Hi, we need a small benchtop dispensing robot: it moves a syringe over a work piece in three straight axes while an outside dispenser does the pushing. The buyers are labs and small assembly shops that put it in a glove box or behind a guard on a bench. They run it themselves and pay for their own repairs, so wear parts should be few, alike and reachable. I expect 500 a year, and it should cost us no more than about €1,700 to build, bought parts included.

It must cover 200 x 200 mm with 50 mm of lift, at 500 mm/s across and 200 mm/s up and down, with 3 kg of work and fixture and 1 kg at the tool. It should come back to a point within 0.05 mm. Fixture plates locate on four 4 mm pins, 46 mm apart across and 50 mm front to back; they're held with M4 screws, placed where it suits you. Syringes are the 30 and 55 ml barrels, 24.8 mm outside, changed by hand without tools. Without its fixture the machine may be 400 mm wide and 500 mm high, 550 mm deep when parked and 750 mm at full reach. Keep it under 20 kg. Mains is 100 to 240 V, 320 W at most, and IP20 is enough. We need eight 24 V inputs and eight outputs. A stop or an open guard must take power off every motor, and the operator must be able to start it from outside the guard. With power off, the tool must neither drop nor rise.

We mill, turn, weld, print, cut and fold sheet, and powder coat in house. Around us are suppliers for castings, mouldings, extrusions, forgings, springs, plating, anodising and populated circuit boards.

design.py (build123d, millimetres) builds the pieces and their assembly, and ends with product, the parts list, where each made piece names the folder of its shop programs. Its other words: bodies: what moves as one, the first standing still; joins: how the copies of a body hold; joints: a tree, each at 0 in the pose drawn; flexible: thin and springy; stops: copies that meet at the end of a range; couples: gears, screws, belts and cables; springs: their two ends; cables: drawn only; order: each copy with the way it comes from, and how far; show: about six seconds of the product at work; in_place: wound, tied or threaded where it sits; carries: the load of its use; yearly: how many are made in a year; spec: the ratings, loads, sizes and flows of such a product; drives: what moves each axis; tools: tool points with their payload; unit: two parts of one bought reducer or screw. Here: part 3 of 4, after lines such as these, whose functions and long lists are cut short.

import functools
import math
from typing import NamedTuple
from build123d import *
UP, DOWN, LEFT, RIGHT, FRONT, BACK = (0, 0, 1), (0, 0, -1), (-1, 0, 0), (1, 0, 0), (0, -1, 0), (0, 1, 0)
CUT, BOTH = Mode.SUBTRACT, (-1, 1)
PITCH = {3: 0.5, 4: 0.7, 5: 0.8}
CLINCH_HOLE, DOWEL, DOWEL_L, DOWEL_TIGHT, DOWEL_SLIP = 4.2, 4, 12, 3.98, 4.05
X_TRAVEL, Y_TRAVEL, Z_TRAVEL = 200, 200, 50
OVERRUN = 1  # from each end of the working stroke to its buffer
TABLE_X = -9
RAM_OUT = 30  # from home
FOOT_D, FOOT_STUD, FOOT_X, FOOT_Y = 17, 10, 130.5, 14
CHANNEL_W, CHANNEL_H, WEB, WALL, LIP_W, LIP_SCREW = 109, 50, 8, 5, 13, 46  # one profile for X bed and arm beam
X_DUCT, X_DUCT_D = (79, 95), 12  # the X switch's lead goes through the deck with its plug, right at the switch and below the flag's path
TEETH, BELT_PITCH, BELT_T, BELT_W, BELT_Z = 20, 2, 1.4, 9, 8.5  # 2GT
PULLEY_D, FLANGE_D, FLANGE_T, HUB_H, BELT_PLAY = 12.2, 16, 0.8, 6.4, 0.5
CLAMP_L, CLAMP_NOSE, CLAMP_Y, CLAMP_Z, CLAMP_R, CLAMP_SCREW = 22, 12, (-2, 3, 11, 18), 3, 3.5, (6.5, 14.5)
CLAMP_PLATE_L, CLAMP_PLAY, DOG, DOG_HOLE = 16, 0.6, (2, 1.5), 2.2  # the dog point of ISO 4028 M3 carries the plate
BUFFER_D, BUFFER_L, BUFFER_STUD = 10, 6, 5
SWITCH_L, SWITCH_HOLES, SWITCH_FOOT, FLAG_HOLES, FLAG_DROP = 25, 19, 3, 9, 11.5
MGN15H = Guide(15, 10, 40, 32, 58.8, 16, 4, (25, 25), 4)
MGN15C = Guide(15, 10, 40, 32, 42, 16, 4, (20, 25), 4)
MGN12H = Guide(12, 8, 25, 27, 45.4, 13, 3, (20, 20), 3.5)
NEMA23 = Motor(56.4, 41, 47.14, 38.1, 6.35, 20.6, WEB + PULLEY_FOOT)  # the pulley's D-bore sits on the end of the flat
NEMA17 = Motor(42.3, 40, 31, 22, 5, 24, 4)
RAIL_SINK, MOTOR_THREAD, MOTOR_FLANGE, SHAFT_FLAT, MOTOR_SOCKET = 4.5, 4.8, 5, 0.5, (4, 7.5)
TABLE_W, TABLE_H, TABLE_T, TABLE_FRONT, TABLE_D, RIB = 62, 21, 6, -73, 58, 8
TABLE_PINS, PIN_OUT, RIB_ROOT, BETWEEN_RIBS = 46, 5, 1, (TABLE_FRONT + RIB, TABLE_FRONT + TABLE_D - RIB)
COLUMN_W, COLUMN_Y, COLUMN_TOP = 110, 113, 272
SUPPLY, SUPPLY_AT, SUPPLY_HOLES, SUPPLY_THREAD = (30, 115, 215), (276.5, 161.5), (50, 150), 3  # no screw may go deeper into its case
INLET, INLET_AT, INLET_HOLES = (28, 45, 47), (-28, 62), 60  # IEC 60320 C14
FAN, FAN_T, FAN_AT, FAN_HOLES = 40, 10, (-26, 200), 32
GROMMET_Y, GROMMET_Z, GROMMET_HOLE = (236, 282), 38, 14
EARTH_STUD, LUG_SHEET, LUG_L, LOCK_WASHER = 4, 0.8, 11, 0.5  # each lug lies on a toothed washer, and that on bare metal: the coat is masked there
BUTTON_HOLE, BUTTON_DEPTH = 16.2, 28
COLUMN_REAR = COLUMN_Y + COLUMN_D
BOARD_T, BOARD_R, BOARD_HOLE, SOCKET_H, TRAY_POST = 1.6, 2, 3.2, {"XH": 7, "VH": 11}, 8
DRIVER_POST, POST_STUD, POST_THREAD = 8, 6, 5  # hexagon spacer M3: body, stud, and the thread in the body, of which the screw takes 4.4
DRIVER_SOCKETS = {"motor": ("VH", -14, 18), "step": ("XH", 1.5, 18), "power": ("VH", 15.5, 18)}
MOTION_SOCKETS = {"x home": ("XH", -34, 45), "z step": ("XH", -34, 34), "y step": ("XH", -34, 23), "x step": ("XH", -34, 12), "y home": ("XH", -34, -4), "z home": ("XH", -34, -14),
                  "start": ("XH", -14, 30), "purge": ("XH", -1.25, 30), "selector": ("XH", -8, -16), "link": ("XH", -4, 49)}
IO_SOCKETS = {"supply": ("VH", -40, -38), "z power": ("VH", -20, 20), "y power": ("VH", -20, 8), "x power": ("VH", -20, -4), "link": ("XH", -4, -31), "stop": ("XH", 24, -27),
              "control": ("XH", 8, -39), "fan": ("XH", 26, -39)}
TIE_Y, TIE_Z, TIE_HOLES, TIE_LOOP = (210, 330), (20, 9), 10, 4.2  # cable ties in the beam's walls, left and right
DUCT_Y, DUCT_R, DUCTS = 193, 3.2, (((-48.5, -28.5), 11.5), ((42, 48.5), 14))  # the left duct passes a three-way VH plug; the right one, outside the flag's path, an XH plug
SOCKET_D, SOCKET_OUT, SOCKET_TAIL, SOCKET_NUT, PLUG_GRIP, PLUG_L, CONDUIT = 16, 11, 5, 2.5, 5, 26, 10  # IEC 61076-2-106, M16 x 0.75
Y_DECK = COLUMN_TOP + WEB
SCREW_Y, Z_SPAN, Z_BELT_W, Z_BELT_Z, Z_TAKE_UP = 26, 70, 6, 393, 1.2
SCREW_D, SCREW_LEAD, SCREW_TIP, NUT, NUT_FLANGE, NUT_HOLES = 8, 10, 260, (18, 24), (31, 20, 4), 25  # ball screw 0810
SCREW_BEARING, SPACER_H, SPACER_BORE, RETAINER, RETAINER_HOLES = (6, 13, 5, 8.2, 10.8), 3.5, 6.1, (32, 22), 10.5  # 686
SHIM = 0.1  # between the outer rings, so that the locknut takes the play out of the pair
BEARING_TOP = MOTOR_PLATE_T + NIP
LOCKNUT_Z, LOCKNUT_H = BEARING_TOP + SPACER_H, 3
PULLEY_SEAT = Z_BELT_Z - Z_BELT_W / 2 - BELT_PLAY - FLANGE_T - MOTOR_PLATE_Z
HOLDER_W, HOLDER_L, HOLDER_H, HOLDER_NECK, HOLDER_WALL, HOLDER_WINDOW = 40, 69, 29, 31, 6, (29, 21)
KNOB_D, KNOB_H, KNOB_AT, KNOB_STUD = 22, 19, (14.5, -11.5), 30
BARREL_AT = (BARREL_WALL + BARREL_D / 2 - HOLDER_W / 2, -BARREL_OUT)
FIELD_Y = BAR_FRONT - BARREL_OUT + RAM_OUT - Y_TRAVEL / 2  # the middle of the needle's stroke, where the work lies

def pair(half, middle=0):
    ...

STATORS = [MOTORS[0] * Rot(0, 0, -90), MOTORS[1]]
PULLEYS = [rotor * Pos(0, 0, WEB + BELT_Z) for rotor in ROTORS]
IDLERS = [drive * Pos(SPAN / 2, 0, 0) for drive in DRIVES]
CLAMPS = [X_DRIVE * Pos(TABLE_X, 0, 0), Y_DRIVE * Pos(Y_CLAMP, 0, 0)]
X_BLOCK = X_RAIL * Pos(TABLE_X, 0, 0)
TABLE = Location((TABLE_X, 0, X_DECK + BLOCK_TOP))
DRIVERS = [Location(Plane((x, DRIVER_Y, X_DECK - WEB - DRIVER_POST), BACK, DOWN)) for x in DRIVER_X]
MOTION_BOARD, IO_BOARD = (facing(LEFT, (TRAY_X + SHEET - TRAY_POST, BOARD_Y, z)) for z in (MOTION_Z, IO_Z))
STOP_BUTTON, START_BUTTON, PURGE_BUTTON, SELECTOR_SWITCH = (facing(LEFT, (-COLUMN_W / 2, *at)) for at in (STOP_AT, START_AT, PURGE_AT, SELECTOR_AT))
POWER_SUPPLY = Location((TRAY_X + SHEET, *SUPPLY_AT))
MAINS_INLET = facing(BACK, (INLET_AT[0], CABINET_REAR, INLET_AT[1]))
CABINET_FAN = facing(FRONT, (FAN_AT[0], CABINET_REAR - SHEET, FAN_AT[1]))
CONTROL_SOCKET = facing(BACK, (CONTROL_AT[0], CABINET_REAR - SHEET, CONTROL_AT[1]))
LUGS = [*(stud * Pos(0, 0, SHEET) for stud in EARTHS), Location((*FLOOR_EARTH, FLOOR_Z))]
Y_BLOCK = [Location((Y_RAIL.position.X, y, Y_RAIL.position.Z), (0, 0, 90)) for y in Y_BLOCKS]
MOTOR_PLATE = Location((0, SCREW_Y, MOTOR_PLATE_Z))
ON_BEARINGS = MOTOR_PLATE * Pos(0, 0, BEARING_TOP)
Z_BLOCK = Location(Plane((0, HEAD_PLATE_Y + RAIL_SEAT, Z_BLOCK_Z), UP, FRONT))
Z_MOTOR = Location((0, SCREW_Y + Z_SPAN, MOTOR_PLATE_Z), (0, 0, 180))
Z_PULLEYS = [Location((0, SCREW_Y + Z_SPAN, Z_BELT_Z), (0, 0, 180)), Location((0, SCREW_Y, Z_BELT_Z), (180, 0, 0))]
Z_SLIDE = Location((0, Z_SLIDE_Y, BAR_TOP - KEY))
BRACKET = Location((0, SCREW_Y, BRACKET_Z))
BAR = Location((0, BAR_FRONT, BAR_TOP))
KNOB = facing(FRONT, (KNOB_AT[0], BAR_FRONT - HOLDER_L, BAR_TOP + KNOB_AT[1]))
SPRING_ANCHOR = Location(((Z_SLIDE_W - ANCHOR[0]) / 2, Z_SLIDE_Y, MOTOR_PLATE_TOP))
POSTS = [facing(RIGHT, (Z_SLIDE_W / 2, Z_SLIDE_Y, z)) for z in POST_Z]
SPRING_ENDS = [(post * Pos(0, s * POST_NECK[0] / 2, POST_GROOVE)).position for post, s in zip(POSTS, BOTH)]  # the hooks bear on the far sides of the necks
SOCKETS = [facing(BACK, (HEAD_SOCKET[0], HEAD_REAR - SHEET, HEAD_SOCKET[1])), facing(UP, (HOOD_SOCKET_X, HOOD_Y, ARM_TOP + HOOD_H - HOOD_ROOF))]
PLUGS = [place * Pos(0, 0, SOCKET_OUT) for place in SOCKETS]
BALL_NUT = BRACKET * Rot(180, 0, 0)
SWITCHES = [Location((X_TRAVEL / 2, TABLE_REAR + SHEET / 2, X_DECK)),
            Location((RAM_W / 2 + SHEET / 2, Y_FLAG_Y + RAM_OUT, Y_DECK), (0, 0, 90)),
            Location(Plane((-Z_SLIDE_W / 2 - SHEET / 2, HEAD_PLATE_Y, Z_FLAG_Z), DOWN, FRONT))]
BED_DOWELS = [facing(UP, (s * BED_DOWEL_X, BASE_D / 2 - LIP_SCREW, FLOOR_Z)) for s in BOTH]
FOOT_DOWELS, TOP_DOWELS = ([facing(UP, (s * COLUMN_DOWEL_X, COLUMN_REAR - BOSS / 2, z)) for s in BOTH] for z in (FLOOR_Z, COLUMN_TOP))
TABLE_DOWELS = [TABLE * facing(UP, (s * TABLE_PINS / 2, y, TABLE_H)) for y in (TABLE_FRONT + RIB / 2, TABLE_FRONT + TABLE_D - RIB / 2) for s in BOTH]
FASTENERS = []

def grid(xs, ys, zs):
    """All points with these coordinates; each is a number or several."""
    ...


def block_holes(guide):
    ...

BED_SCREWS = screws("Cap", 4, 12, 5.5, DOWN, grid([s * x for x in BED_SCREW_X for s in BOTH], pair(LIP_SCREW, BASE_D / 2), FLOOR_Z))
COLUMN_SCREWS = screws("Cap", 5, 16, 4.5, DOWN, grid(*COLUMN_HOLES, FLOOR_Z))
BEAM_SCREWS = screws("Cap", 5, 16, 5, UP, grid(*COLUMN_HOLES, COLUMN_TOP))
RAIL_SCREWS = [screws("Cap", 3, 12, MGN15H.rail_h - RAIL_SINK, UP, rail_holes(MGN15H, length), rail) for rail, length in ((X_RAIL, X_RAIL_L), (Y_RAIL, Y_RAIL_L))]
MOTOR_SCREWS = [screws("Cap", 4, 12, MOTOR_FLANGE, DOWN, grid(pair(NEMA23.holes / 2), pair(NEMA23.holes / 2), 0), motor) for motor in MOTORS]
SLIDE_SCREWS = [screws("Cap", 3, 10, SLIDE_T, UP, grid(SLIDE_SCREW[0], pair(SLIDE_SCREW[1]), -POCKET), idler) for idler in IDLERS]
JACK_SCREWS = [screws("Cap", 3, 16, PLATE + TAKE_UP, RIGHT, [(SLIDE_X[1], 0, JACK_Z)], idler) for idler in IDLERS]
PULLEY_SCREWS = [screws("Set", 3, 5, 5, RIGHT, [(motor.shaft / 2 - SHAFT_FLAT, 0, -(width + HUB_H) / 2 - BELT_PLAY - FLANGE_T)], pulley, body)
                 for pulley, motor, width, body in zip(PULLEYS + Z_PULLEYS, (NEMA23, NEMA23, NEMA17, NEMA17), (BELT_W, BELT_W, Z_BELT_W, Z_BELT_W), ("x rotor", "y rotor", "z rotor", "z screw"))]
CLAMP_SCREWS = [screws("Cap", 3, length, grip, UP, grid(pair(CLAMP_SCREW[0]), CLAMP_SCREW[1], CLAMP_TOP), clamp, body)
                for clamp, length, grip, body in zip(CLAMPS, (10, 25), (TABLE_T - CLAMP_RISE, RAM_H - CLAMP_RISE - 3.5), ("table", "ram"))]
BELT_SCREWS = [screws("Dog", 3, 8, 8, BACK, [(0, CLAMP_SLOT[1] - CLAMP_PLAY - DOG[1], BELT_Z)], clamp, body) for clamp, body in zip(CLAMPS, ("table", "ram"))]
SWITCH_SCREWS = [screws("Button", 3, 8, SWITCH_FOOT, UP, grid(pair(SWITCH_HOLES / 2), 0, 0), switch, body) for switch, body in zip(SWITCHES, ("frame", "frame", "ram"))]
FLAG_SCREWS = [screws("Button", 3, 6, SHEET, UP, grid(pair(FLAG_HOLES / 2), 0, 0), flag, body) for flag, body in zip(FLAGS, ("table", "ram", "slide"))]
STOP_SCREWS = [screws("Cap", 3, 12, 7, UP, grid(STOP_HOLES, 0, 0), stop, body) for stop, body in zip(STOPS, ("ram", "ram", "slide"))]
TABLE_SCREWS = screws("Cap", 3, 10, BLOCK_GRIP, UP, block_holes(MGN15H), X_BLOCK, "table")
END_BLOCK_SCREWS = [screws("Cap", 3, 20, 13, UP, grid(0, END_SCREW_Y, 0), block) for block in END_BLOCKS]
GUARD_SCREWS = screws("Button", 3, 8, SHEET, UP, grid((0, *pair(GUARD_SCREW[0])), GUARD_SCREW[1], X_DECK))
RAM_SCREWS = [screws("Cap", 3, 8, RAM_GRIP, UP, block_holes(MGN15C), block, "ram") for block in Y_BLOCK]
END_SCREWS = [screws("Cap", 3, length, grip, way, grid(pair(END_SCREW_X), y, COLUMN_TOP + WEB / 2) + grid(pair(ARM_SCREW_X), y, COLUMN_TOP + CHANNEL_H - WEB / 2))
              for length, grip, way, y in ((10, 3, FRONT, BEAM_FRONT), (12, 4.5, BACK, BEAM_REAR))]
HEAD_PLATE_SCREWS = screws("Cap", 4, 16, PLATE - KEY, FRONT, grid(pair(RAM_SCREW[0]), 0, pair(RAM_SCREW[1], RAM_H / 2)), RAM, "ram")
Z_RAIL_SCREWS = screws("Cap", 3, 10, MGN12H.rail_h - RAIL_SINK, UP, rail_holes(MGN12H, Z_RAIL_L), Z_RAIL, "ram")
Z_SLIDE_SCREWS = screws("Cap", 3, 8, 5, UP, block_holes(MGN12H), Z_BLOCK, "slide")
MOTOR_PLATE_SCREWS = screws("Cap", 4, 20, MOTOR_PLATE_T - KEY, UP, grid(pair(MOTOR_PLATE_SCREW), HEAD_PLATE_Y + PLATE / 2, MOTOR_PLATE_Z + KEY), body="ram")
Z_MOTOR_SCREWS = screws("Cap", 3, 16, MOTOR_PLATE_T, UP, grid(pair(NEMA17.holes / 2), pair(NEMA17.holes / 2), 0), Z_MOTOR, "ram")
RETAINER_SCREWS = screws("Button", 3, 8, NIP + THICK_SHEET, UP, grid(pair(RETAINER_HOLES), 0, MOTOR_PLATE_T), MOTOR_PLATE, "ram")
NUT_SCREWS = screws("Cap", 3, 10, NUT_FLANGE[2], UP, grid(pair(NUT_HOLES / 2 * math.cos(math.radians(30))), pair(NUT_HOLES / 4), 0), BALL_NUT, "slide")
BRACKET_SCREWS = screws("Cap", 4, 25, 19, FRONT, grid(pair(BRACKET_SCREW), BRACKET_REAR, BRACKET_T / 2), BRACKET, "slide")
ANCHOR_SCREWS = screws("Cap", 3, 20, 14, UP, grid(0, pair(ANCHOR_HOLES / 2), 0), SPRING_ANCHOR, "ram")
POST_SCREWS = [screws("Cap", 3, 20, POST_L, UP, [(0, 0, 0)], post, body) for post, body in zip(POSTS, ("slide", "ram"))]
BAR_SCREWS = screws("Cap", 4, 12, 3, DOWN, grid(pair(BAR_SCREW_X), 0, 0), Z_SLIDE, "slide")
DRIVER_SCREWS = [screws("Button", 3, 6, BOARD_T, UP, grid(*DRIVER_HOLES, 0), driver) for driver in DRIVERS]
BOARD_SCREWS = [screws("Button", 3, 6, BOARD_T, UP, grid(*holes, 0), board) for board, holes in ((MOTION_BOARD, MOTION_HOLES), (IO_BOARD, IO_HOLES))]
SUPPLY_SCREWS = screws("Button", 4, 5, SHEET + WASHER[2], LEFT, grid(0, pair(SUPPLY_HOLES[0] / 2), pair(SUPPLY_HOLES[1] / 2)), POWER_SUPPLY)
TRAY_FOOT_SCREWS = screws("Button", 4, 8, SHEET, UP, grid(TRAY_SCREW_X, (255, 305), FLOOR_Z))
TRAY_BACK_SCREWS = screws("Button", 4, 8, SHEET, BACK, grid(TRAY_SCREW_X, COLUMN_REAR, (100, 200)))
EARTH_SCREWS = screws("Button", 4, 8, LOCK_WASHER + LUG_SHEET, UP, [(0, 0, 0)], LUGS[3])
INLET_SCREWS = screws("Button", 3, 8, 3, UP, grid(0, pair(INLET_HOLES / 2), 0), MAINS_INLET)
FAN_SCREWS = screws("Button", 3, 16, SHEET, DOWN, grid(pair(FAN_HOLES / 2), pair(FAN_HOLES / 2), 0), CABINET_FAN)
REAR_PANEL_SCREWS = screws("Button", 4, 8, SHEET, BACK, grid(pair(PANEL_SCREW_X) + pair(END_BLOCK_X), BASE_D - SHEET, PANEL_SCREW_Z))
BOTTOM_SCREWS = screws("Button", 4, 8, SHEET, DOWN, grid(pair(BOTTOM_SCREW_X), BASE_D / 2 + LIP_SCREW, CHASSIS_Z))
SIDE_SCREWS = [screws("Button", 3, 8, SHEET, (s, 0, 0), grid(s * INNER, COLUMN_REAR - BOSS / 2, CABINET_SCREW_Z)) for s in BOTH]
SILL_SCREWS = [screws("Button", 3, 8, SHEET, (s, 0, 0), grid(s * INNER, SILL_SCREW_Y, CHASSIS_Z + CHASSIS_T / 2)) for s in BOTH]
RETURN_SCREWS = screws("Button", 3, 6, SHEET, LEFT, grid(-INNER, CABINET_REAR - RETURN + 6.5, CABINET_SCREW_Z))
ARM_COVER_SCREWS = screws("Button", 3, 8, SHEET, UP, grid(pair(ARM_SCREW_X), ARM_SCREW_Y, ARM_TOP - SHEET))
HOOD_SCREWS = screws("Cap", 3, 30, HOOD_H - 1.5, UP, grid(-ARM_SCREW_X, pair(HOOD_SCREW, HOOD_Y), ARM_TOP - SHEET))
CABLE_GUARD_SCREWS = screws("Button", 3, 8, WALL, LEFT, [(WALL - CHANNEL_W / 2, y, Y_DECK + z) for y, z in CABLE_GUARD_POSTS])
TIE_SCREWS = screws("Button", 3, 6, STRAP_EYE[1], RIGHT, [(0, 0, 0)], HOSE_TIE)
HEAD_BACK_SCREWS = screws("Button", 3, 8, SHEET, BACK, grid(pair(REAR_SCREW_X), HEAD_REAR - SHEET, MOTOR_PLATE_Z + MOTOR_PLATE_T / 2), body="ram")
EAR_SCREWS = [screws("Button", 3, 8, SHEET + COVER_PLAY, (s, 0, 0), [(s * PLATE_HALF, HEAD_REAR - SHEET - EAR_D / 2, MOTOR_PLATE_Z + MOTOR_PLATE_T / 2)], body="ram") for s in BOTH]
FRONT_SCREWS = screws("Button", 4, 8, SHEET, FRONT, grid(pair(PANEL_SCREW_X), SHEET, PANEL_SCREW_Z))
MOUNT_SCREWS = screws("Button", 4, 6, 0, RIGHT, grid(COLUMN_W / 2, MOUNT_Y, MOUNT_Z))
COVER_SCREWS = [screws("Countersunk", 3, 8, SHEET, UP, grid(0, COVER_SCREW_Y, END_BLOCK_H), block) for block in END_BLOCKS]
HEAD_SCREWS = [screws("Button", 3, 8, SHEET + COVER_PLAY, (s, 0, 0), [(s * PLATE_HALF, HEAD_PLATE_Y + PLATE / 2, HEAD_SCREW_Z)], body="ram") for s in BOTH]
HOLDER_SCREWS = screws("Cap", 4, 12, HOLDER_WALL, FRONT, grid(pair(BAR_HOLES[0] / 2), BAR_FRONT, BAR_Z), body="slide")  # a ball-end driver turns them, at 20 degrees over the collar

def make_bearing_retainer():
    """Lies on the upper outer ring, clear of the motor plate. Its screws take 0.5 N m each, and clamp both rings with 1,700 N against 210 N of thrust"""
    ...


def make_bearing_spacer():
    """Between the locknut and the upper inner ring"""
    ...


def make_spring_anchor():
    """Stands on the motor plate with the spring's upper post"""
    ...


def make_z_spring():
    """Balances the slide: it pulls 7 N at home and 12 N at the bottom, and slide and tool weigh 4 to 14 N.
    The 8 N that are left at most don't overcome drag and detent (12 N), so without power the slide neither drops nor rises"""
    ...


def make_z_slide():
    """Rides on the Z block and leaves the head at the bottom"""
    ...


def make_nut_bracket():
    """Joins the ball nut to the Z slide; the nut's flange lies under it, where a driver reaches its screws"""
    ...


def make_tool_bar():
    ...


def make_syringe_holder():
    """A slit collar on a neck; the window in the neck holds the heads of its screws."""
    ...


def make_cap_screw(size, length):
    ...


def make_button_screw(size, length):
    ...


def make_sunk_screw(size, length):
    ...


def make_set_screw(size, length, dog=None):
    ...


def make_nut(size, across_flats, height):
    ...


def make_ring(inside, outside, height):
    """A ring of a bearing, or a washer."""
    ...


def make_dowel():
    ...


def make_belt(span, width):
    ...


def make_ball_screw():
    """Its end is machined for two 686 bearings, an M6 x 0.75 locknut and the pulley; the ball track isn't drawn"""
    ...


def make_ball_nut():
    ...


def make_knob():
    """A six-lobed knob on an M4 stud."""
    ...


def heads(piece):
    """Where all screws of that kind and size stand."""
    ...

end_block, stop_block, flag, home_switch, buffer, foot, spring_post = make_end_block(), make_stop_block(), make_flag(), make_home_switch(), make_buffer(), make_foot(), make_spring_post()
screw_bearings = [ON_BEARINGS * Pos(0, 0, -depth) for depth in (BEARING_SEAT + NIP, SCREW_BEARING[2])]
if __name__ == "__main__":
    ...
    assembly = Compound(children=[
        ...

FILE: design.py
        Location((0, SCREW_Y + Z_SPAN / 2, Z_BELT_Z), (0, 0, 90)) * make_belt(Z_SPAN, Z_BELT_W),  # Z belt-1
        MOTOR_PLATE * make_ball_screw(),  # Ball screw-1
        BALL_NUT * make_ball_nut(),  # Ball nut-1
        *[place * make_ring(SCREW_BEARING[0], SCREW_BEARING[3], SCREW_BEARING[2]) for place in screw_bearings],  # Screw inner ring
        *[place * make_ring(SCREW_BEARING[3] + 0.4, SCREW_BEARING[1], SCREW_BEARING[2]) for place in screw_bearings],  # Screw outer ring
        screw_bearings[1] * Pos(0, 0, -SHIM) * make_ring(SCREW_BEARING[4], SCREW_BEARING[1] - 0.1, SHIM),  # Bearing shim-1
        ON_BEARINGS * make_bearing_retainer(),  # Bearing retainer-1
        ON_BEARINGS * make_bearing_spacer(),  # Bearing spacer-1
        MOTOR_PLATE * Pos(0, 0, LOCKNUT_Z) * make_nut(6, 10, LOCKNUT_H),  # Locknut-1
        SPRING_ANCHOR * make_spring_anchor(),  # Spring anchor-1
        *[place * spring_post for place in POSTS],  # Spring post
        Location(SPRING_ENDS[0]) * make_z_spring(),  # Z spring-1
        Z_SLIDE * make_z_slide(),  # Z slide-1
        BRACKET * make_nut_bracket(),  # Nut bracket-1
        BAR * make_tool_bar(),  # Tool bar-1
        BAR * make_syringe_holder(),  # Syringe holder-1
        KNOB * make_knob(),  # Knob-1
        *[seat * Pos(0, 0, -DOWEL_L / 2 - 1) * make_dowel() for seat in BED_DOWELS + FOOT_DOWELS + TOP_DOWELS],  # Dowel
        *[seat * Pos(0, 0, PIN_OUT - DOWEL_L) * make_dowel() for seat in TABLE_DOWELS],  # Dowel
        *[place * make_cap_screw(3, 8) for place in heads("Cap screw M3x8")],  # Cap screw M3x8
        *[place * make_cap_screw(3, 10) for place in heads("Cap screw M3x10")],  # Cap screw M3x10
        *[place * make_cap_screw(3, 12) for place in heads("Cap screw M3x12")],  # Cap screw M3x12
        *[place * make_cap_screw(3, 16) for place in heads("Cap screw M3x16")],  # Cap screw M3x16
        *[place * make_cap_screw(3, 20) for place in heads("Cap screw M3x20")],  # Cap screw M3x20
        *[place * make_cap_screw(3, 25) for place in heads("Cap screw M3x25")],  # Cap screw M3x25
        *[place * make_cap_screw(3, 30) for place in heads("Cap screw M3x30")],  # Cap screw M3x30
        *[place * make_cap_screw(4, 12) for place in heads("Cap screw M4x12")],  # Cap screw M4x12
        *[place * make_cap_screw(4, 16) for place in heads("Cap screw M4x16")],  # Cap screw M4x16
        *[place * make_cap_screw(4, 20) for place in heads("Cap screw M4x20")],  # Cap screw M4x20
        *[place * make_cap_screw(4, 25) for place in heads("Cap screw M4x25")],  # Cap screw M4x25
        *[place * make_cap_screw(5, 16) for place in heads("Cap screw M5x16")],  # Cap screw M5x16
        *[place * make_button_screw(3, 6) for place in heads("Button screw M3x6")],  # Button screw M3x6
        *[place * make_button_screw(3, 8) for place in heads("Button screw M3x8")],  # Button screw M3x8
        *[place * make_button_screw(3, 16) for place in heads("Button screw M3x16")],  # Button screw M3x16
        *[place * make_button_screw(4, 5) for place in heads("Button screw M4x5")],  # Button screw M4x5
        *[place * make_button_screw(4, 6) for place in heads("Button screw M4x6")],  # Button screw M4x6
        *[place * make_button_screw(4, 8) for place in heads("Button screw M4x8")],  # Button screw M4x8
        *[place * make_sunk_screw(3, 8) for place in heads("Countersunk screw M3x8")],  # Countersunk screw M3x8
        *[place * make_set_screw(3, 5) for place in heads("Set screw M3x5")],  # Set screw M3x5
        *[place * make_set_screw(3, 8, DOG) for place in heads("Dog screw M3x8")],  # Dog screw M3x8
    ])


def named(*rows, which=None):
    """The copies of these screws; which picks some by their place in the row."""
    names = []
    for row in rows:
        first = sum(len(r.seats) for r in FASTENERS[:[r is row for r in FASTENERS].index(True)] if r.piece == row.piece)
        names += [f"{row.piece}-{first + k + 1}" for k in range(len(row.seats)) if which is None or k in which]
    return names


def copies(piece, *numbers):
    return [f"{piece}-{n}" for n in numbers]


def on_body(body):
    return named(*(row for row in FASTENERS if row.body == body))


def way_of(place, way=UP):
    return [round(v, 6) for v in (place * Pos(way)).position - place.position]


def put(names, way, travel, **more):
    return {"put": [names] if isinstance(names, str) else names, "from": list(way), "travel": travel, **more}


def drive_in(*rows, which=None, **more):
    """Screws go in along their axis."""
    return put(named(*rows, which=which), way_of(rows[0].seats[0]), rows[0].length + 1, **more)


def group(name, steps, way, travel):
    """Built on the bench, then put in as one."""
    return [{"group": name, "steps": steps}, put("@" + name, way, travel)]


def motor_steps(k):
    n = k + 1
    return [*group(f"motor {n}", [{"put": [f"Stator 57-{n}", f"Rotor 57-{n}"]}, put(f"Drive pulley-{n}", UP, 20), drive_in(PULLEY_SCREWS[k])], DOWN, 70), drive_in(MOTOR_SCREWS[k])]


def idler_steps(k):
    """The belt is looped over its pulleys with the tensioner pushed in."""
    n = k + 1
    slide = [{"put": [f"Tensioner-{n}"]}, put(f"Idler shaft-{n}", UP, 8), put([f"Idler wheel-{n}", f"Idler inner ring-{n}"], UP, 14), put(f"Idler clip-{n}", UP, 4)]
    return [*group(f"idler {n}", slide, UP, 60), {"put": [f"Drive belt-{n}"], "in_place": "wound"}, drive_in(SLIDE_SCREWS[k])]


def clamp_steps(k):
    """The clamp is closed on the belt in the open, before table or ram covers it."""
    return [put(f"Belt clamp-{k + 1}", UP, 50), put(f"Clamp plate-{k + 1}", way_of(CLAMPS[k], LEFT), CLAMP_L), drive_in(BELT_SCREWS[k])]


def earth_steps(n, way):
    return [put(f"{piece}-{n}", way, 12) for piece in ("Toothed washer", "Earth lug", "Earth nut")]

def rail_steps(row, blocks, places, length, shift):
    """The blocks are pushed aside for the screws that lie under them."""
    under = [k for k, seat in enumerate(row.seats) if any((seat.position - p.position).length < length / 2 + 5 for p in places)]
    return [drive_in(row, which=[k for k in range(len(row.seats)) if k not in under]), drive_in(row, which=under, aside={name: shift for name in blocks})]


def lead(body, d, finish, *corners):
    """A fixed cable: straight runs between the corners, and bends of a little over three diameters."""
    points, radius = [Vector(c) for c in corners], 3.15 * d
    ways = [(b - a).normalized() for a, b in zip(points, points[1:])]
    through = [(points[0], ways[0])]
    for corner, before, after in zip(points[1:], ways, ways[1:]):
        back = radius * math.tan(math.radians(before.get_angle(after)) / 2)
        through += [(corner - before * back, before), (corner + after * back, after)]
    through.append((points[-1], ways[-1]))
    return {"d": d, "finish": finish, "through": [[body, [round(v, 2) for v in p], [round(v, 4) for v in w]] for p, w in through]}


def socket(board, sockets, name):
    """The mouth of a socket."""
    kind, x, y = sockets[name]
    return (board * Pos(x, y, BOARD_T + SOCKET_H[kind])).position


def motor_socket(place, motor):
    return (place * Pos(motor.frame / 2 + MOTOR_SOCKET[0], 0, MOTOR_SOCKET[1] - motor.length)).position


def switch_lead(k):
    return (SWITCHES[k] * Pos(-SWITCH_L / 2, 0, 1.7)).position


def over(point, x=None, y=None, z=None):
    """The point, moved to another x, y or z."""
    return Vector(point.X if x is None else x, point.Y if y is None else y, point.Z if z is None else z)


BED_LANE, COLUMN_LANES, CABINET_LANES = 88, (COLUMN_Y + 15, COLUMN_REAR - 15), (-23, -18, -13)  # cable runs
UNDER_DRIVERS, LOW, HIGH = 29, (35.5, 51), (42, 57)  # heights in the base, and in the front and the rear tunnel
MOTOR_WIRE, Z_MOTOR_WIRE, STEP_WIRE, SWITCH_WIRE, MAINS_WIRE, SUPPLY_WIRE, SINGLE_WIRE, LINK_WIRE = 4, 3.5, 3.5, 2.5, 2.5, 3, 1.5, 4.3
BLACK, GREY, GREEN = "black rubber", "grey plastic", "green plastic"


def to_column(start, drop, lane, z):
    """From a driver's socket down to that height, and through the front tunnel."""
    return [start, over(start, z=drop), (lane, BED_LANE, z), (lane, COLUMN_LANES[0], z)]


def to_cabinet(lane, z, end):
    """Through the rear tunnel to a socket in the cabinet."""
    return [(lane, COLUMN_LANES[1], z), (lane, end.Y, z), over(end, x=lane), end]


def twin(d, *corners):
    """Two single wires side by side."""
    return [lead("frame", d, finish, *(Vector(c) + Vector(0, s * (d + 1) / 2, 0) for c in corners)) for s, finish in zip(BOTH, ("red plastic", BLACK))]


def from_panel(button, end, *loop):
    """Through a loop of slack, so that the lead is plugged in with the panel held off the cabinet"""
    tail = (button * Pos(0, 0, -BUTTON_DEPTH)).position
    return tail, over(tail, x=loop[0][0]), *loop, over(end, x=loop[-1][0]), end


def wiring():
    driver = [{name: socket(board, DRIVER_SOCKETS, name) for name in DRIVER_SOCKETS} for board in DRIVERS]
    motion, io = ({name: socket(board, sockets, name) for name in sockets} for board, sockets in ((MOTION_BOARD, MOTION_SOCKETS), (IO_BOARD, IO_SOCKETS)))
    x_motor, y_motor, z_motor = motor_socket(STATORS[0], NEMA23), motor_socket(STATORS[1], NEMA23), motor_socket(Z_MOTOR, NEMA17)
    head, hood, control = ((place * Pos(0, 0, -SOCKET_TAIL)).position for place in (*SOCKETS, CONTROL_SOCKET))
    terminals, inlet = POWER_SUPPLY.position + Vector(SUPPLY[0] / 2, 0, -SUPPLY[2] / 2), (MAINS_INLET * Pos(0, 0, -INLET[1])).position
    left_x, right_x, tied_x = DUCTS[0][0][0] + 2.5, sum(DUCTS[1][0]) / 2, CHANNEL_W / 2 - WALL - TIE_LOOP / 2
    cables = []
    for axis, board, step_lane, power_lane, lane in zip("xyz", driver, (-16, -2, 6), (-18, -8, 0), CABINET_LANES):
        cables.append(lead("frame", STEP_WIRE, GREY, *to_column(board["step"], UNDER_DRIVERS + 4, step_lane, HIGH[0]), *to_cabinet(lane, HIGH[1], motion[axis + " step"])))
        cables.append(lead("frame", MOTOR_WIRE, "red plastic", *to_column(board["power"], UNDER_DRIVERS, power_lane, LOW[0]), *to_cabinet(lane, LOW[1], io[axis + " power"])))

    def to_hood(aside):
        """From the column's top through the ties behind the cable guard, and up into the hood."""
        top, z = hood + Vector(0, aside, 0), Y_DECK + TIE_Z[0] - aside
        return [(left_x, DUCT_Y + aside, z), (-tied_x, TIE_Y[0] - 2, z), (-tied_x, TIE_Y[1] + 20, z), (left_x, top.Y, z), (left_x, top.Y, top.Z - 12), over(top, z=top.Z - 12), top]

    x_out, y_out, z_out = (board["motor"] for board in driver)
    for dy, (d, finish, to_x) in {-2.5: (MAINS_WIRE, "brown plastic", -6), 2.5: (MAINS_WIRE, "blue plastic", 0)}.items():
        start, y, z = inlet + Vector(0, 0, 10 + 2 * dy), GROMMET_Y[1] + dy, GROMMET_Z + 1.5
        cables.append(lead("frame", d, finish, start, over(start, y=y), over(start, y=y, z=z), (terminals.X + to_x, y, z), over(terminals, x=terminals.X + to_x, y=y)))
    earth, low = inlet + Vector(6, 0, -8), GROMMET_Z - 2.5
    tray_lug, wall_lug, panel_lug, floor_lug = ((place * Pos(-LUG_L, 0, LOCK_WASHER + 2)).position for place in LUGS)
    fan = (CABINET_FAN * Pos(12, -FAN / 2, FAN_T / 2)).position
    x_home, y_home, z_home = (switch_lead(k) for k in range(3))
    y_home_z = Y_DECK + TIE_Z[1]
    return cables + [
        lead("frame", MAINS_WIRE, GREEN, earth, over(earth, y=earth.Y - 9), (earth.X, earth.Y - 9, wall_lug.Z - 2), (earth.X + 6, wall_lug.Y - 30, wall_lug.Z - 4), over(wall_lug, x=wall_lug.X - 11), wall_lug),
        lead("frame", MAINS_WIRE, GREEN, earth, over(earth, y=GROMMET_Y[1]), over(earth, y=GROMMET_Y[1], z=low), (terminals.X + 6, GROMMET_Y[1], low), over(terminals, x=terminals.X + 6, y=GROMMET_Y[1])),
        lead("frame", MAINS_WIRE, GREEN, wall_lug, over(wall_lug, x=wall_lug.X - 12), (-10, 315, 33), (-6, tray_lug.Y - 13, tray_lug.Z), over(tray_lug, y=tray_lug.Y - 13), tray_lug),
        lead("frame", MAINS_WIRE, GREEN, tray_lug, over(tray_lug, y=tray_lug.Y - 16), (-10, tray_lug.Y - 18, floor_lug.Z + 3), (floor_lug.X - 12, tray_lug.Y - 19, floor_lug.Z), over(floor_lug, x=floor_lug.X - 12), floor_lug),
        lead("frame", MAINS_WIRE, GREEN, floor_lug, over(floor_lug, x=-44), (-44, 255, floor_lug.Z + 4), (-44, 250, 70), (-44, 262, panel_lug.Z), over(panel_lug, y=panel_lug.Y - 12), panel_lug),
        *twin(SUPPLY_WIRE, over(terminals, y=GROMMET_Y[0]), over(terminals, y=GROMMET_Y[0], z=GROMMET_Z), (-34, GROMMET_Y[0], GROMMET_Z), over(io["supply"], x=-34), io["supply"]),
        lead("frame", LINK_WIRE, GREY, io["link"], over(io["link"], x=-10), over(motion["link"], x=-10), motion["link"]),
        *twin(SINGLE_WIRE, fan, over(fan, z=fan.Z - 15), over(io["fan"], x=-8), io["fan"]),
        lead("frame", STEP_WIRE, GREY, *from_panel(STOP_BUTTON, io["stop"], (-15, 308, 222), (-45, 312, 200))),
        lead("frame", STEP_WIRE, GREY, control, over(io["control"], x=control.X), io["control"]),
        *twin(SINGLE_WIRE, *from_panel(START_BUTTON, motion["start"], (-21, 268, 128), (-10, 270, 128))),
        *twin(SINGLE_WIRE, *from_panel(PURGE_BUTTON, motion["purge"], (-21, 294, 258), (-10, 283, 258))),
        lead("frame", MOTOR_WIRE, GREY, *from_panel(SELECTOR_SWITCH, motion["selector"], (-13, 222, 260), (-13, 222, 230))),
        lead("frame", MOTOR_WIRE, BLACK, x_out, over(x_out, z=x_motor.Z), over(x_motor, x=x_out.X - 40, y=x_motor.Y - 14), over(x_motor, y=x_motor.Y - 14), x_motor),
        lead("frame", MOTOR_WIRE, BLACK, *to_column(y_out, UNDER_DRIVERS - 4, -11, HIGH[0]), (-11, COLUMN_Y + 35, HIGH[0]), (-11, COLUMN_Y + 35, 100), over(y_motor, y=y_motor.Y + 14, z=190), over(y_motor, y=y_motor.Y + 14), y_motor),
        lead("frame", Z_MOTOR_WIRE, BLACK, *to_column(z_out, UNDER_DRIVERS - 4, 8, LOW[0]), (8, COLUMN_Y + 42, LOW[0]), (8, COLUMN_Y + 42, 90), (left_x, DUCT_Y - 1.7, 160), *to_hood(-1.7)),
        lead("frame", SWITCH_WIRE, GREY, x_home, over(x_home, x=X_DUCT[0]), over(x_home, x=X_DUCT[0], z=HIGH[0]), over(x_home, x=14, z=HIGH[0]), (14, COLUMN_LANES[0], HIGH[0]), *to_cabinet(-8, LOW[1], motion["x home"])),
        lead("frame", SWITCH_WIRE, GREY, y_home, y_home + Vector(0, -6, 0), over(y_home, x=tied_x, y=y_home.Y - 18), (tied_x, TIE_Y[1] + 10, y_home_z), (tied_x, TIE_Y[0] - 2, y_home_z), (right_x, DUCT_Y, Y_DECK + 4),
             (right_x, DUCT_Y, motion["y home"].Z), (-10, DUCT_Y, motion["y home"].Z), over(motion["y home"], x=-10), motion["y home"]),
        lead("frame", SWITCH_WIRE, GREY, motion["z home"], over(motion["z home"], x=-10), (-10, DUCT_Y + 1.7, motion["z home"].Z), (left_x, DUCT_Y + 1.7, motion["z home"].Z), *to_hood(1.7)),
        # The conduit is 470 long, and needs 430 with the ram right out; its slack lies in a loop to the right.
        {"d": CONDUIT, "finish": BLACK, "through": [["ram", list((PLUGS[0] * Pos(0, 0, PLUG_L)).position), list(BACK)], ["ram", [16, 205, 412], [0.55, 0.75, 0.36]], ["ram", [62, 270, 442], [0.6, 0.78, 0.2]],
                                                    ["frame", [140, 360, 444], [0.1, 1, 0]], ["frame", [75, 416, 440], [-1, 0, -0.15]], ["frame", list((PLUGS[1] * Pos(0, 0, PLUG_L)).position), list(DOWN)]]},
        lead("ram", Z_MOTOR_WIRE, BLACK, head + Vector(0, 0, -1.7), head + Vector(0, -14, -1.7), over(z_motor, x=-39, y=z_motor.Y - 6, z=head.Z - 1.7), over(z_motor, x=-39), z_motor),
        lead("ram", SWITCH_WIRE, GREY, head + Vector(0, 0, 1.7), head + Vector(0, -20, 1.7), (-34, z_home.Y - 4, head.Z + 1.7), (-34, z_home.Y - 4, z_home.Z + 32), z_home + Vector(0, 0, 10), z_home)]


def made(folder, material, finish):
    return {"folder": folder, "material": material, "finish": finish}


def bought(name, material, finish, grams=None, threads=()):
    return {"bought": name, "material": material, "finish": finish, **({"grams": grams} if grams else {}), **({"threads": list(threads)} if threads else {})}


def threaded(male, d, start, end, pitch=None):
    return {"male": male, "d": d, "pitch": pitch or PITCH[d], "from": list(start), "to": list(end)}


def block_threads(guide):
    return [threaded(False, 3, p, (p[0], p[1], p[2] - guide.thread)) for p in block_holes(guide)]


def pulley_thread(width, shaft, flat=0):
    z = -(width + HUB_H) / 2 - BELT_PLAY - FLANGE_T
    return [threaded(False, 3, (FLANGE_D / 2, 0, z), (shaft / 2 - flat, 0, z))]


MILLED, PROFILE, STEEL, STRONG_STEEL, TURNED = "aluminium 6061-T6", "aluminium 6063-T6", "steel DC01", "structural steel S355", "stainless steel 303"
WHITE, BEIGE, ANODISED, ZINC = "#e4e8e8 paint", "#8a8572 paint", "aluminium", "zinc steel"
STANDARDS = {"Cap": "ISO4762", "Button": "ISO7380", "Countersunk": "ISO10642", "Set": "ISO4026"}
MOTOR_57, MOTOR_42 = "three-phase stepper motor NEMA 23, 41 long, 0.6 N m, 24 V 2 A", "three-phase stepper motor NEMA 17, 40 long, 0.4 N m, 24 V 2 A"
GUIDE_X, GUIDE_Y, GUIDE_Z, BALL_SCREW = "linear guide MGN15H, preload Z1, rail 270", "linear guide MGN15C with two blocks, preload Z1, rail 308", "linear guide MGN12H, rail 120", "ball screw 0810 with preloaded nut"
IDLER = "toothed idler pulley 2GT, 20 teeth, for a 9 belt, on two ball bearings, bore 4"
BUTTON_THREAD = [threaded(True, 16, (0, 0, 0), (0, 0, -10), 1)]
SOCKET_THREAD, PLUG_THREAD = [threaded(True, SOCKET_D, (0, 0, SOCKET_OUT), (0, 0, 0), 0.75)], [threaded(False, SOCKET_D, (0, 0, -PLUG_GRIP), (0, 0, 0), 0.75)]
WORK = list((TABLE * Pos(0, FIELD_Y, TABLE_H)).position)  # on the user's fixture, which reaches out from the table under the whole Y stroke
DEGREES_A_MM = 360 / (TEETH * BELT_PITCH)
# From buffer to buffer: the working strokes of 200, 200 and 50, which end at home, and the overrun at each end
X_RANGE, Y_RANGE, Z_RANGE = ([home - travel - OVERRUN, home + OVERRUN] for home, travel in ((X_TRAVEL / 2 - TABLE_X, X_TRAVEL), (RAM_OUT, Y_TRAVEL), (0, Z_TRAVEL)))

product = {
    "name": "Benchtop dispensing robot, three axes",
    "yearly": 500,
    "pieces": {
        "Chassis": made("chassis", MILLED, ANODISED),
        "X bed": made("x_bed", PROFILE, "black anodised aluminium"),
        "Base housing": made("base_housing", STEEL, WHITE),
        "Top cover": made("top_cover", STEEL, WHITE),
        "Rear panel": made("rear_panel", STEEL, WHITE),
        "End block": made("end_block", MILLED, ANODISED),
        "Slot guard": made("slot_guard", STEEL, "black paint"),
        "Table carriage": made("table_carriage", MILLED, ANODISED),
        "Tensioner": made("tensioner", MILLED, ANODISED),
        "Idler shaft": made("idler_shaft", "alloy steel 42CrMo4", "blackened steel"),
        "Belt clamp": made("belt_clamp", MILLED, ANODISED),
        "Clamp plate": made("clamp_plate", STRONG_STEEL, ZINC),
        "Stop block": made("stop_block", MILLED, ANODISED),
        "Flag": made("flag", STEEL, ZINC),
        "Column": made("column", PROFILE, BEIGE),
        "Cabinet": made("cabinet", STEEL, BEIGE),
        "Control panel": made("control_panel", STEEL, BEIGE),
        "Tray": made("tray", STEEL, ZINC),
        "Driver board": made("driver_board", "FR4", "green plastic"),
        "Motion board": made("motion_board", "FR4", "green plastic"),
        "IO board": made("io_board", "FR4", "green plastic"),
        "Arm beam": made("arm_beam", PROFILE, ANODISED),
        "Arm front plate": made("arm_front_plate", MILLED, WHITE),
        "Arm rear plate": made("arm_rear_plate", MILLED, WHITE),
        "Arm cover": made("arm_cover", STEEL, WHITE),
        "Cable guard": made("cable_guard", STEEL, ZINC),
        "Conduit hood": made("conduit_hood", MILLED, WHITE),
        "Ram": made("ram", PROFILE, ANODISED),
        "Head plate": made("head_plate", MILLED, ANODISED),
        "Motor plate": made("motor_plate", MILLED, ANODISED),
        "Head cover": made("head_cover", STEEL, WHITE),
        "Head lid": made("head_lid", STEEL, WHITE),
        "Head floor": made("head_floor", STEEL, WHITE),
        "Head back": made("head_back", STEEL, WHITE),
        "Bearing retainer": made("bearing_retainer", STRONG_STEEL, ZINC),
        "Bearing spacer": made("bearing_spacer", TURNED, "stainless steel"),
        "Spring anchor": made("spring_anchor", MILLED, ANODISED),
        "Spring post": made("spring_post", TURNED, "stainless steel"),
        "Z spring": made("z_spring", "spring steel", "steel"),
        "Z slide": made("z_slide", MILLED, ANODISED),
        "Nut bracket": made("nut_bracket", MILLED, ANODISED),
        "Tool bar": made("tool_bar", MILLED, ANODISED),
        "Syringe holder": made("syringe_holder", "aluminium 7075-T6", ANODISED),
        "X rail": bought(GUIDE_X, "steel", "steel"),
        "X block": bought(GUIDE_X, "steel", "steel", 92, block_threads(MGN15H)),
        "Y rail": bought(GUIDE_Y, "steel", "steel"),
        "Y block": bought(GUIDE_Y, "steel", "steel", 59, block_threads(MGN15C)),
        "Z rail": bought(GUIDE_Z, "steel", "steel"),
        "Z block": bought(GUIDE_Z, "steel", "steel", 54, block_threads(MGN12H)),
        "Stator 57": bought(MOTOR_57, "steel", "black paint", 370),
        "Rotor 57": bought(MOTOR_57, "steel", "steel", 90),
        "Stator 42": bought(MOTOR_42, "steel", "black paint", 245, [threaded(False, 3, p, (p[0], p[1], -MOTOR_THREAD)) for p in grid(pair(NEMA17.holes / 2), pair(NEMA17.holes / 2), 0)]),
        "Rotor 42": bought(MOTOR_42, "steel", "steel", 55),
        "Drive pulley": bought("timing pulley 2GT, 20 teeth, for a 9 belt, D-bore 6.35", "aluminium", ANODISED, threads=pulley_thread(BELT_W, NEMA23.shaft, SHAFT_FLAT)),
        "Z pulley": bought("timing pulley 2GT, 20 teeth, for a 6 belt, bore 5", "aluminium", ANODISED, threads=pulley_thread(Z_BELT_W, NEMA17.shaft)),
        "Drive belt": bought("timing belt 520-2GT-9, glass cord", "rubber", BLACK),
        "Z belt": bought("timing belt 180-2GT-6, glass cord", "rubber", BLACK),
        "Ball screw": bought(BALL_SCREW, "steel", "steel", threads=[threaded(True, 6, (0, 0, PULLEY_SEAT), (0, 0, BEARING_TOP), 0.75)]),
        "Ball nut": bought(BALL_SCREW, "steel", "steel"),
        "Idler wheel": bought(IDLER, "aluminium", ANODISED),
        "Idler inner ring": bought(IDLER, "steel", "steel"),
        "Screw inner ring": {"bought": "BEARING 686"},
        "Screw outer ring": {"bought": "BEARING 686"},
        "Bearing shim": bought("shim ring for a 13 outer ring, 0.1 thick", "steel", "steel"),
        "Idler clip": {**bought("snap ring DIN 7993 A 4", "spring steel", "steel"), "flexible": True},
        "Locknut": {"bought": "ISO4035 M6x0.75"},
        "Dowel": {"bought": "ISO2338 4x12"},
        "Buffer": bought("polyurethane buffer 10 x 6 on an M3 stud", "rubber", BLACK, threads=[threaded(True, 3, (0, 0, 0), (0, 0, -BUFFER_STUD))]),
        "Foot": bought("rubber foot 17 x 10 on an M4 stud", "rubber", BLACK, threads=[threaded(True, 4, (0, 0, 0), (0, 0, -FOOT_STUD))]),
        "Knob": bought("star knob 22 on an M4 x 30 stud", "plastic", "black plastic", 8, [threaded(True, 4, (0, 0, 0), (0, 0, -KNOB_STUD))]),
        "Home switch": bought("slotted optical switch, 5 mm gap, 5 V 20 mA", "plastic", "black plastic"),
        "Power supply": bought("enclosed power supply 100-240 V to 24 V 13 A, 320 W, with fan", "aluminium", ANODISED, 900,
                               [threaded(False, 4, p, (SUPPLY_THREAD + 0.5, p[1], p[2])) for p in grid(0, pair(SUPPLY_HOLES[0] / 2), pair(SUPPLY_HOLES[1] / 2))]),
        "Mains inlet": bought("mains inlet IEC C14 with filter, switch and fuse, 250 V 4 A", "plastic", "black plastic", 90),
        "Fan": bought("fan 40 x 10, 24 V 1.5 W", "plastic", "black plastic", 14),
        "Stop button": bought("emergency stop button 16 mm, latching, 2 NC, 24 V 1 A", "plastic", "#c0202a plastic", 22, BUTTON_THREAD),
        "Start button": bought("push button 16 mm, green, 24 V 1 A", "plastic", "green plastic", 9, BUTTON_THREAD),
        "Purge button": bought("push button 16 mm, black, 24 V 1 A", "plastic", "black plastic", 9, BUTTON_THREAD),
        "Program selector": bought("thumbwheel switch, two digits BCD, snap-in, 24 V 0.1 A", "plastic", "black plastic", 12),
        "Button nut": bought("panel nut M16 x 1", "plastic", "black plastic", threads=[threaded(False, 16, (0, 0, 0), (0, 0, 3), 1)]),
        "Conduit socket": bought("circular panel socket M16, 6 poles, 60 V 5 A", "brass", "chrome", 12, SOCKET_THREAD),
        "Socket nut": bought("panel nut M16 x 0.75", "brass", "chrome", threads=[threaded(False, SOCKET_D, (0, 0, 0), (0, 0, SOCKET_NUT), 0.75)]),
        "Conduit plug": bought("circular cable plug M16, 6 poles, 60 V 5 A", "plastic", "black plastic", 14, PLUG_THREAD),
        "Control socket": bought("circular panel socket M16, 7 poles, 60 V 5 A", "brass", "chrome", 12, SOCKET_THREAD),
        "Gap pad": bought("thermal gap pad 20 x 20 x 9, soft silicone, 5 W/mK, self-adhesive", "silicone", "grey rubber"),
        "Washer": {"bought": "ISO7089 M4"},
        "Grommet": bought("grommet 10 x 14", "rubber", BLACK),
        "Hose tie": bought("screw-mount cable tie 3.6 x 100, nylon", "plastic", "white plastic"),
        "Cable tie": bought("cable tie 2.5 wide, nylon", "plastic", "black plastic"),
        "Earth stud": {"bought": "STUD M4x12"},
        "Toothed washer": bought("toothed lock washer DIN 6798 A 4.3", "steel", "steel"),
        "Earth lug": bought("ring terminal M4", "copper", "steel"),
        "Earth nut": {"bought": "ISO4032 M4"},
        "Fan nut": {"bought": "ISO10511 M3"},
        "Hex post": bought("hexagon spacer M3 x 8, stud 6 long, thread 5 deep", "brass", "brass",
                           threads=[threaded(True, 3, (0, 0, 0), (0, 0, -POST_STUD)), threaded(False, 3, (0, 0, DRIVER_POST), (0, 0, DRIVER_POST - POST_THREAD))]),
        "Standoff": {"bought": "STANDOFF M3x8"},
        "Clinch nut": {"bought": "CLINCH M3"},
        **{row.piece: {"bought": f"{STANDARDS[row.piece.split()[0]]} M{row.size}x{row.length}", **({"finish": ZINC} if row.piece.startswith(("Button", "Cap screw M4")) else {})} for row in FASTENERS if row not in BELT_SCREWS},
        "Dog screw M3x8": bought("set screw with dog point ISO 4028 M3 x 8", "steel", "blackened steel", threads=[threaded(True, 3, (0, 0, 0), (0, 0, DOG[1] - BELT_SCREWS[0].length))]),
    },
    "bodies": {
        "frame": ["Chassis-1"],
        "table": ["Table carriage-1", "X block-1", "Belt clamp-1", "Clamp plate-1", "Flag-1", *copies("Dowel", 7, 8, 9, 10), *on_body("table")],
        "ram": ["Ram-1", *copies("Y block", 1, 2), "Belt clamp-2", "Clamp plate-2", "Flag-2", *copies("Stop block", 1, 2), *copies("Buffer", 3, 5, 6), "Head plate-1", "Motor plate-1", "Head cover-1", "Head lid-1", "Head floor-1",
                "Head back-1", "Z rail-1", "Stator 42-1", "Z belt-1", *copies("Screw outer ring", 1, 2), "Bearing shim-1", "Bearing retainer-1", "Spring anchor-1", "Spring post-2", "Z spring-1", "Home switch-3",
                "Conduit socket-1", "Socket nut-1", "Conduit plug-1", *on_body("ram")],
        "slide": ["Z slide-1", "Z block-1", "Nut bracket-1", "Ball nut-1", "Stop block-3", "Flag-3", "Spring post-1", "Tool bar-1", "Syringe holder-1", "Knob-1", *on_body("slide")],
        "x rotor": ["Rotor 57-1", "Drive pulley-1", *on_body("x rotor")],
        "y rotor": ["Rotor 57-2", "Drive pulley-2", *on_body("y rotor")],
        "x idler": ["Idler wheel-1"],
        "y idler": ["Idler wheel-2"],
        "z rotor": ["Rotor 42-1", "Z pulley-1", *on_body("z rotor")],
        "z screw": ["Ball screw-1", "Z pulley-2", *copies("Screw inner ring", 1, 2), "Bearing spacer-1", "Locknut-1", *on_body("z screw")],
    },
    # All screws on table, ram, slide and pulleys, and the ball screw's locknut, go in with medium thread locker.
    "joins": [
        ["Head lid-1", "Head cover-1", "weld"],  # TIG, ground flush
        ["Head floor-1", "Head cover-1", "weld"],  # TIG, from below
        *([name, "Arm beam-1", "tie"] for name in copies("Cable tie", 1, 2, 3, 4)),
        *([name, "Cable guard-1", "press"] for name in copies("Standoff", 9, 10, 11)),
        ["Clinch nut-6", "Arm cover-1", "press"],
        *([dowel, piece, "press"] for piece, numbers in (("Chassis-1", (1, 2, 3, 4)), ("Column-1", (5, 6)), ("Table carriage-1", (7, 8, 9, 10))) for dowel in copies("Dowel", *numbers)),
        *([f"Idler shaft-{n}", f"Tensioner-{n}", "press"] for n in (1, 2)),
        *([f"Gap pad-{n}", f"Driver board-{n}", "glue"] for n in (1, 2, 3)),  # by its own adhesive
        *([f"Idler clip-{n}", f"Idler shaft-{n}", "snap"] for n in (1, 2)),
        *([name, "Tray-1", "press"] for name in ["Earth stud-1", *copies("Standoff", *range(1, 9))]),
        *([name, "Cabinet-1", "press"] for name in ["Earth stud-2", *copies("Clinch nut", *range(1, 6))]),
        ["Earth stud-3", "Control panel-1", "press"],
        ["Program selector-1", "Control panel-1", "snap"],
    ],
    "joints": [
        {"name": "x", "type": "slide", "on": "frame", "moves": "table", "at": list(X_BLOCK.position), "axis": list(RIGHT), "range": X_RANGE},
        {"name": "y", "type": "slide", "on": "frame", "moves": "ram", "at": list(Y_BLOCK[0].position), "axis": list(BACK), "range": Y_RANGE},
        {"name": "z", "type": "slide", "on": "ram", "moves": "slide", "at": list(Z_BLOCK.position), "axis": list(UP), "range": Z_RANGE},
        *({"name": f"{axis} {what}", "type": "hinge", "on": "frame", "moves": f"{axis} {what}", "at": list(place.position), "axis": list(UP)}
          for what, places in (("rotor", PULLEYS), ("idler", IDLERS)) for axis, place in zip("xy", places)),
        *({"name": name, "type": "hinge", "on": "ram", "moves": name, "at": list(place.position), "axis": list(UP)} for name, place in zip(("z rotor", "z screw"), Z_PULLEYS)),
    ],
    "stops": [
        {"joint": "x", "at": X_RANGE[0], "between": ["Table carriage-1", "Buffer-1"]},
        {"joint": "x", "at": X_RANGE[1], "between": ["Table carriage-1", "Buffer-2"]},
        {"joint": "y", "at": Y_RANGE[0], "between": ["Buffer-3", "Arm front plate-1"]},
        {"joint": "y", "at": Y_RANGE[1], "between": ["Ram-1", "Buffer-4"]},
        {"joint": "z", "at": Z_RANGE[0], "between": ["Stop block-3", "Buffer-5"]},
        {"joint": "z", "at": Z_RANGE[1], "between": ["Z slide-1", "Buffer-6"]},
    ],
    "couples": [
        *({"follows": f"{axis} rotor", "drive": axis, "ratio": -DEGREES_A_MM, "between": [f"Drive pulley-{n}", f"Belt clamp-{n}"], "belt": f"Drive belt-{n}"} for n, axis in enumerate("xy", 1)),
        *({"follows": f"{axis} idler", "drive": f"{axis} rotor", "between": [f"Idler wheel-{n}", f"Drive pulley-{n}"], "belt": f"Drive belt-{n}"} for n, axis in enumerate("xy", 1)),
        {"follows": "z screw", "drive": "z", "ratio": -360 / SCREW_LEAD, "between": ["Ball screw-1", "Ball nut-1"], "unit": True},
        {"follows": "z rotor", "drive": "z screw", "between": ["Z pulley-1", "Z pulley-2"], "belt": "Z belt-1"},
    ],
    # Peak is the holding torque; rated is what is left of it at top speed on 24 V.
    # X and Y: 0.6 and 0.2 N m on a pitch radius of 6.37. Ram, head, tool and rotor, 4.4 kg at 4 m/s2 with 5 N of drag, ask 23 N.
    # Z: 0.4 and 0.115 N m on a lead of 10 at 84%. Going up with 1 kg at 3 m/s2, weight less spring, rotor and drag ask 25 N.
    # After a stop, a resistor brakes the motors: the ram stands within about 20 mm from top speed, and the spring's balance keeps the slide where it is.
    "drives": [
        {"joint": "x", "by": ["Stator 57-1", "Rotor 57-1"], "rated": 32, "peak": 94, "speed": 500, "brake": False},
        {"joint": "y", "by": ["Stator 57-2", "Rotor 57-2"], "rated": 32, "peak": 94, "speed": 500, "brake": False},
        {"joint": "z", "by": ["Stator 42-1", "Rotor 42-1"], "rated": 60, "peak": 210, "speed": 200, "brake": False},
    ],
    "tools": [
        {"on": "Syringe holder-1", "at": list((BAR * Pos(*BARREL_AT, -HOLDER_H)).position), "payload_kg": 1},
        {"on": "Table carriage-1", "at": WORK, "payload_kg": 3},
    ],
    "carries": [{"on": ["Table carriage-1"], "newtons": 30}, {"on": ["Syringe holder-1"], "newtons": 10}],
    "springs": [{"copy": "Z spring-1", "from": ["slide", list(SPRING_ENDS[0])], "to": ["ram", list(SPRING_ENDS[1])]}],

    # Mains, 100 to 240 V, 4 A fuse: inlet with switch and filter -> L, N and PE, 0.75 mm2 -> supply; PE also -> cabinet's stud -> tray's stud -> chassis -> control panel's stud.
    # 24 V, 13 A from the supply -> 2 x 1.25 mm2 (AWG 16) -> IO board, fused at 6.3 A.
    # 24 V for the controls, behind a fuse of 1 A: the link to the motion board (0.5 A, 13 x 0.14 mm2), the fan (0.06 A) and the relays' loops (0.06 A), the last two fused again at 0.2 A each.
    # 24 V for the drives, 4 A in all: two force-guided relays in series -> soft start (2.7 A) -> 2 x 0.5 mm2 to each of the three driver boards, and the outputs' feed (fused at 1.1 A).
    # Stop button, two contacts -> IO board, each in series with a guard loop on the control socket and with one relay's coil. The ram closes on the arm: the robot works behind a guard.
    # Control socket -> 7 x 0.14 mm2 -> IO board. Poles 1-2 and 3-4: the loops, through the guard's switch and the start box's stop button; 5 and 6: its Start and Purge buttons, to 0 V on 7.
    # Nothing bridges the loops: with no guard's switch in the socket, the drives stay off. With the guard shut, start box and pendant work the robot from outside.
    # Either relay cuts all three drives, puts the brake resistor across them and turns the outputs off. They close again only with Start pressed, on panel or start box, and once their mirror contacts have shown both open.
    # 5 V, 1 A and 3.3 V, 0.3 A are made on the motion board, for controller, home switches and pendant.
    # X, Y and Z motors, 2 A peak a phase: driver boards 1, 2 and 3 -> 3 x 0.5 mm2 (Z: 3 x 0.34); step, direction and enable come to each driver from the motion board, and its alarm goes back.
    # X, Y and Z home switches, start and purge buttons, program selector -> motion board. There are no brakes and no encoders.
    # The Z motor's and Z switch's cables end at the sockets of hood and head; the conduit between them is a six-core lead with a plug at each end, and is changed from outside.
    "cables": wiring(),
    "order": [
        {"put": ["Chassis-1"]},
        put(copies("Dowel", 1, 2, 3, 4), UP, 10),
        *group("x axis", [
            {"put": ["X bed-1"]},
            put(["X rail-1", "X block-1"], UP, 20),
            *rail_steps(RAIL_SCREWS[0], ["X block-1"], [X_BLOCK], MGN15H.block_l, [80, 0, 0]),
            *motor_steps(0),
            *idler_steps(0),
            *group("end block 1", [{"put": ["End block-1"]}, put("Buffer-1", RIGHT, 7)], UP, 35),
            *group("end block 2", [{"put": ["End block-2"]}, put("Buffer-2", LEFT, 7)], UP, 35),
            drive_in(*END_BLOCK_SCREWS),
            drive_in(JACK_SCREWS[0]),
            put("Slot guard-1", FRONT, 20),
            drive_in(GUARD_SCREWS),
            put(copies("Hex post", *range(1, 13)), DOWN, 50),
            put("Home switch-1", UP, 15),
            drive_in(SWITCH_SCREWS[0]),
            *clamp_steps(0),
        ], UP, 60),
        drive_in(BED_SCREWS),
        *(step for n in (1, 2, 3) for step in group(f"driver {n}", [{"put": [f"Driver board-{n}"]}, put(f"Gap pad-{n}", UP, 10)], DOWN, 55)),
        drive_in(*DRIVER_SCREWS),
        put("Toothed washer-4", UP, 5),
        put("Earth lug-4", UP, 5),
        drive_in(EARTH_SCREWS),
        put("Rear panel-1", BACK, 30),
        drive_in(REAR_PANEL_SCREWS),
        put("Column-1", UP, 100),
        drive_in(COLUMN_SCREWS),
        drive_in(MOUNT_SCREWS),
        put(copies("Dowel", 5, 6), UP, 10),
        *group("arm beam", [{"put": ["Arm beam-1"]}, *motor_steps(1)], UP, 60),
        drive_in(BEAM_SCREWS),
        put(["Y rail-1", *copies("Y block", 1, 2)], UP, 50),
        *rail_steps(RAIL_SCREWS[1], copies("Y block", 1, 2), Y_BLOCK, MGN15C.block_l, [0, -130, 0]),
        {"put": copies("Cable tie", 1, 2, 3, 4), "in_place": "tied"},  # the head's leads are laid now, with the hood's socket on them
        {"group": "cable guard", "steps": [{"put": ["Cable guard-1"]}, put(copies("Standoff", 9, 10, 11), RIGHT, 10)]},
        {"put": ["@cable guard"], "path": [[10, 0, 0], [0, 0, 50]]},
        drive_in(CABLE_GUARD_SCREWS),
        *idler_steps(1),
        *clamp_steps(1),
        put("Home switch-2", UP, 50),
        drive_in(SWITCH_SCREWS[1]),
        *group("ram", [{"put": ["Ram-1"]}, put("Stop block-1", DOWN, 12), drive_in(STOP_SCREWS[0]), put("Buffer-3", FRONT, 7), put("Flag-2", RIGHT, 5), drive_in(FLAG_SCREWS[1])], UP, 50),
        drive_in(*RAM_SCREWS),
        drive_in(CLAMP_SCREWS[1]),
        put("Arm front plate-1", FRONT, 50),
        drive_in(END_SCREWS[0]),
        *group("arm end", [{"put": ["Arm rear plate-1"]}, put("Buffer-4", FRONT, 7)], BACK, 15),
        drive_in(END_SCREWS[1]),
        drive_in(JACK_SCREWS[1]),
        *group("arm cover", [{"put": ["Arm cover-1"]}, put("Clinch nut-6", LEFT, 5), put("Hose tie-1", RIGHT, 10), drive_in(TIE_SCREWS)], UP, 55),
        drive_in(ARM_COVER_SCREWS),
        *group("hood", [{"put": ["Conduit hood-1"]}, put("Conduit socket-2", DOWN, 35), put("Socket nut-2", UP, 10)], UP, 10),
        drive_in(HOOD_SCREWS),
        *group("tray", [{"put": ["Tray-1"]}, put(["Earth stud-1", *copies("Standoff", *range(1, 9))], RIGHT, 14), put(copies("Grommet", 1, 2), LEFT, 8), *earth_steps(1, LEFT)], BACK, 130),
        drive_in(TRAY_FOOT_SCREWS),
        drive_in(TRAY_BACK_SCREWS),
        put("Power supply-1", RIGHT, 40),
        put(copies("Washer", 1, 2, 3, 4), LEFT, 10),
        drive_in(SUPPLY_SCREWS),
        put(["Motion board-1", "IO board-1"], LEFT, 70),
        drive_in(*BOARD_SCREWS),
        *group("cabinet", [{"put": ["Cabinet-1"]}, put(copies("Clinch nut", 1, 2, 3), RIGHT, 5), put(copies("Clinch nut", 4, 5), FRONT, 5), put("Earth stud-2", BACK, 14), *earth_steps(2, FRONT),
                           put("Mains inlet-1", BACK, 50), drive_in(INLET_SCREWS), put("Fan-1", FRONT, 15), drive_in(FAN_SCREWS), put(copies("Fan nut", 1, 2, 3, 4), FRONT, 8),
                           put("Control socket-1", FRONT, 15), put("Socket nut-3", BACK, 12)], BACK, 145),
        drive_in(SIDE_SCREWS[1], SILL_SCREWS[1]),
        *group("control panel", [{"put": ["Control panel-1"]}, put("Earth stud-3", LEFT, 14), *earth_steps(3, RIGHT),
                                 put(["Stop button-1", "Start button-1", "Purge button-1", "Program selector-1"], LEFT, 30), put(copies("Button nut", 1, 2, 3), RIGHT, 30)], LEFT, 35),
        drive_in(SIDE_SCREWS[0], SILL_SCREWS[0], RETURN_SCREWS),
        put("Base housing-1", FRONT, 200),
        drive_in(FRONT_SCREWS),
        drive_in(BOTTOM_SCREWS),
        put(copies("Foot", 1, 2, 3, 4), DOWN, 12),
        *group("table", [{"put": ["Table carriage-1"]}, put(copies("Dowel", 7, 8, 9, 10), UP, 10), put("Flag-1", BACK, 5), drive_in(FLAG_SCREWS[0])], UP, 40),
        drive_in(TABLE_SCREWS),
        put(named(CLAMP_SCREWS[0]), UP, 30),
        put("Top cover-1", UP, 15),
        drive_in(*COVER_SCREWS),
        put("Head plate-1", FRONT, 10),
        drive_in(HEAD_PLATE_SCREWS),
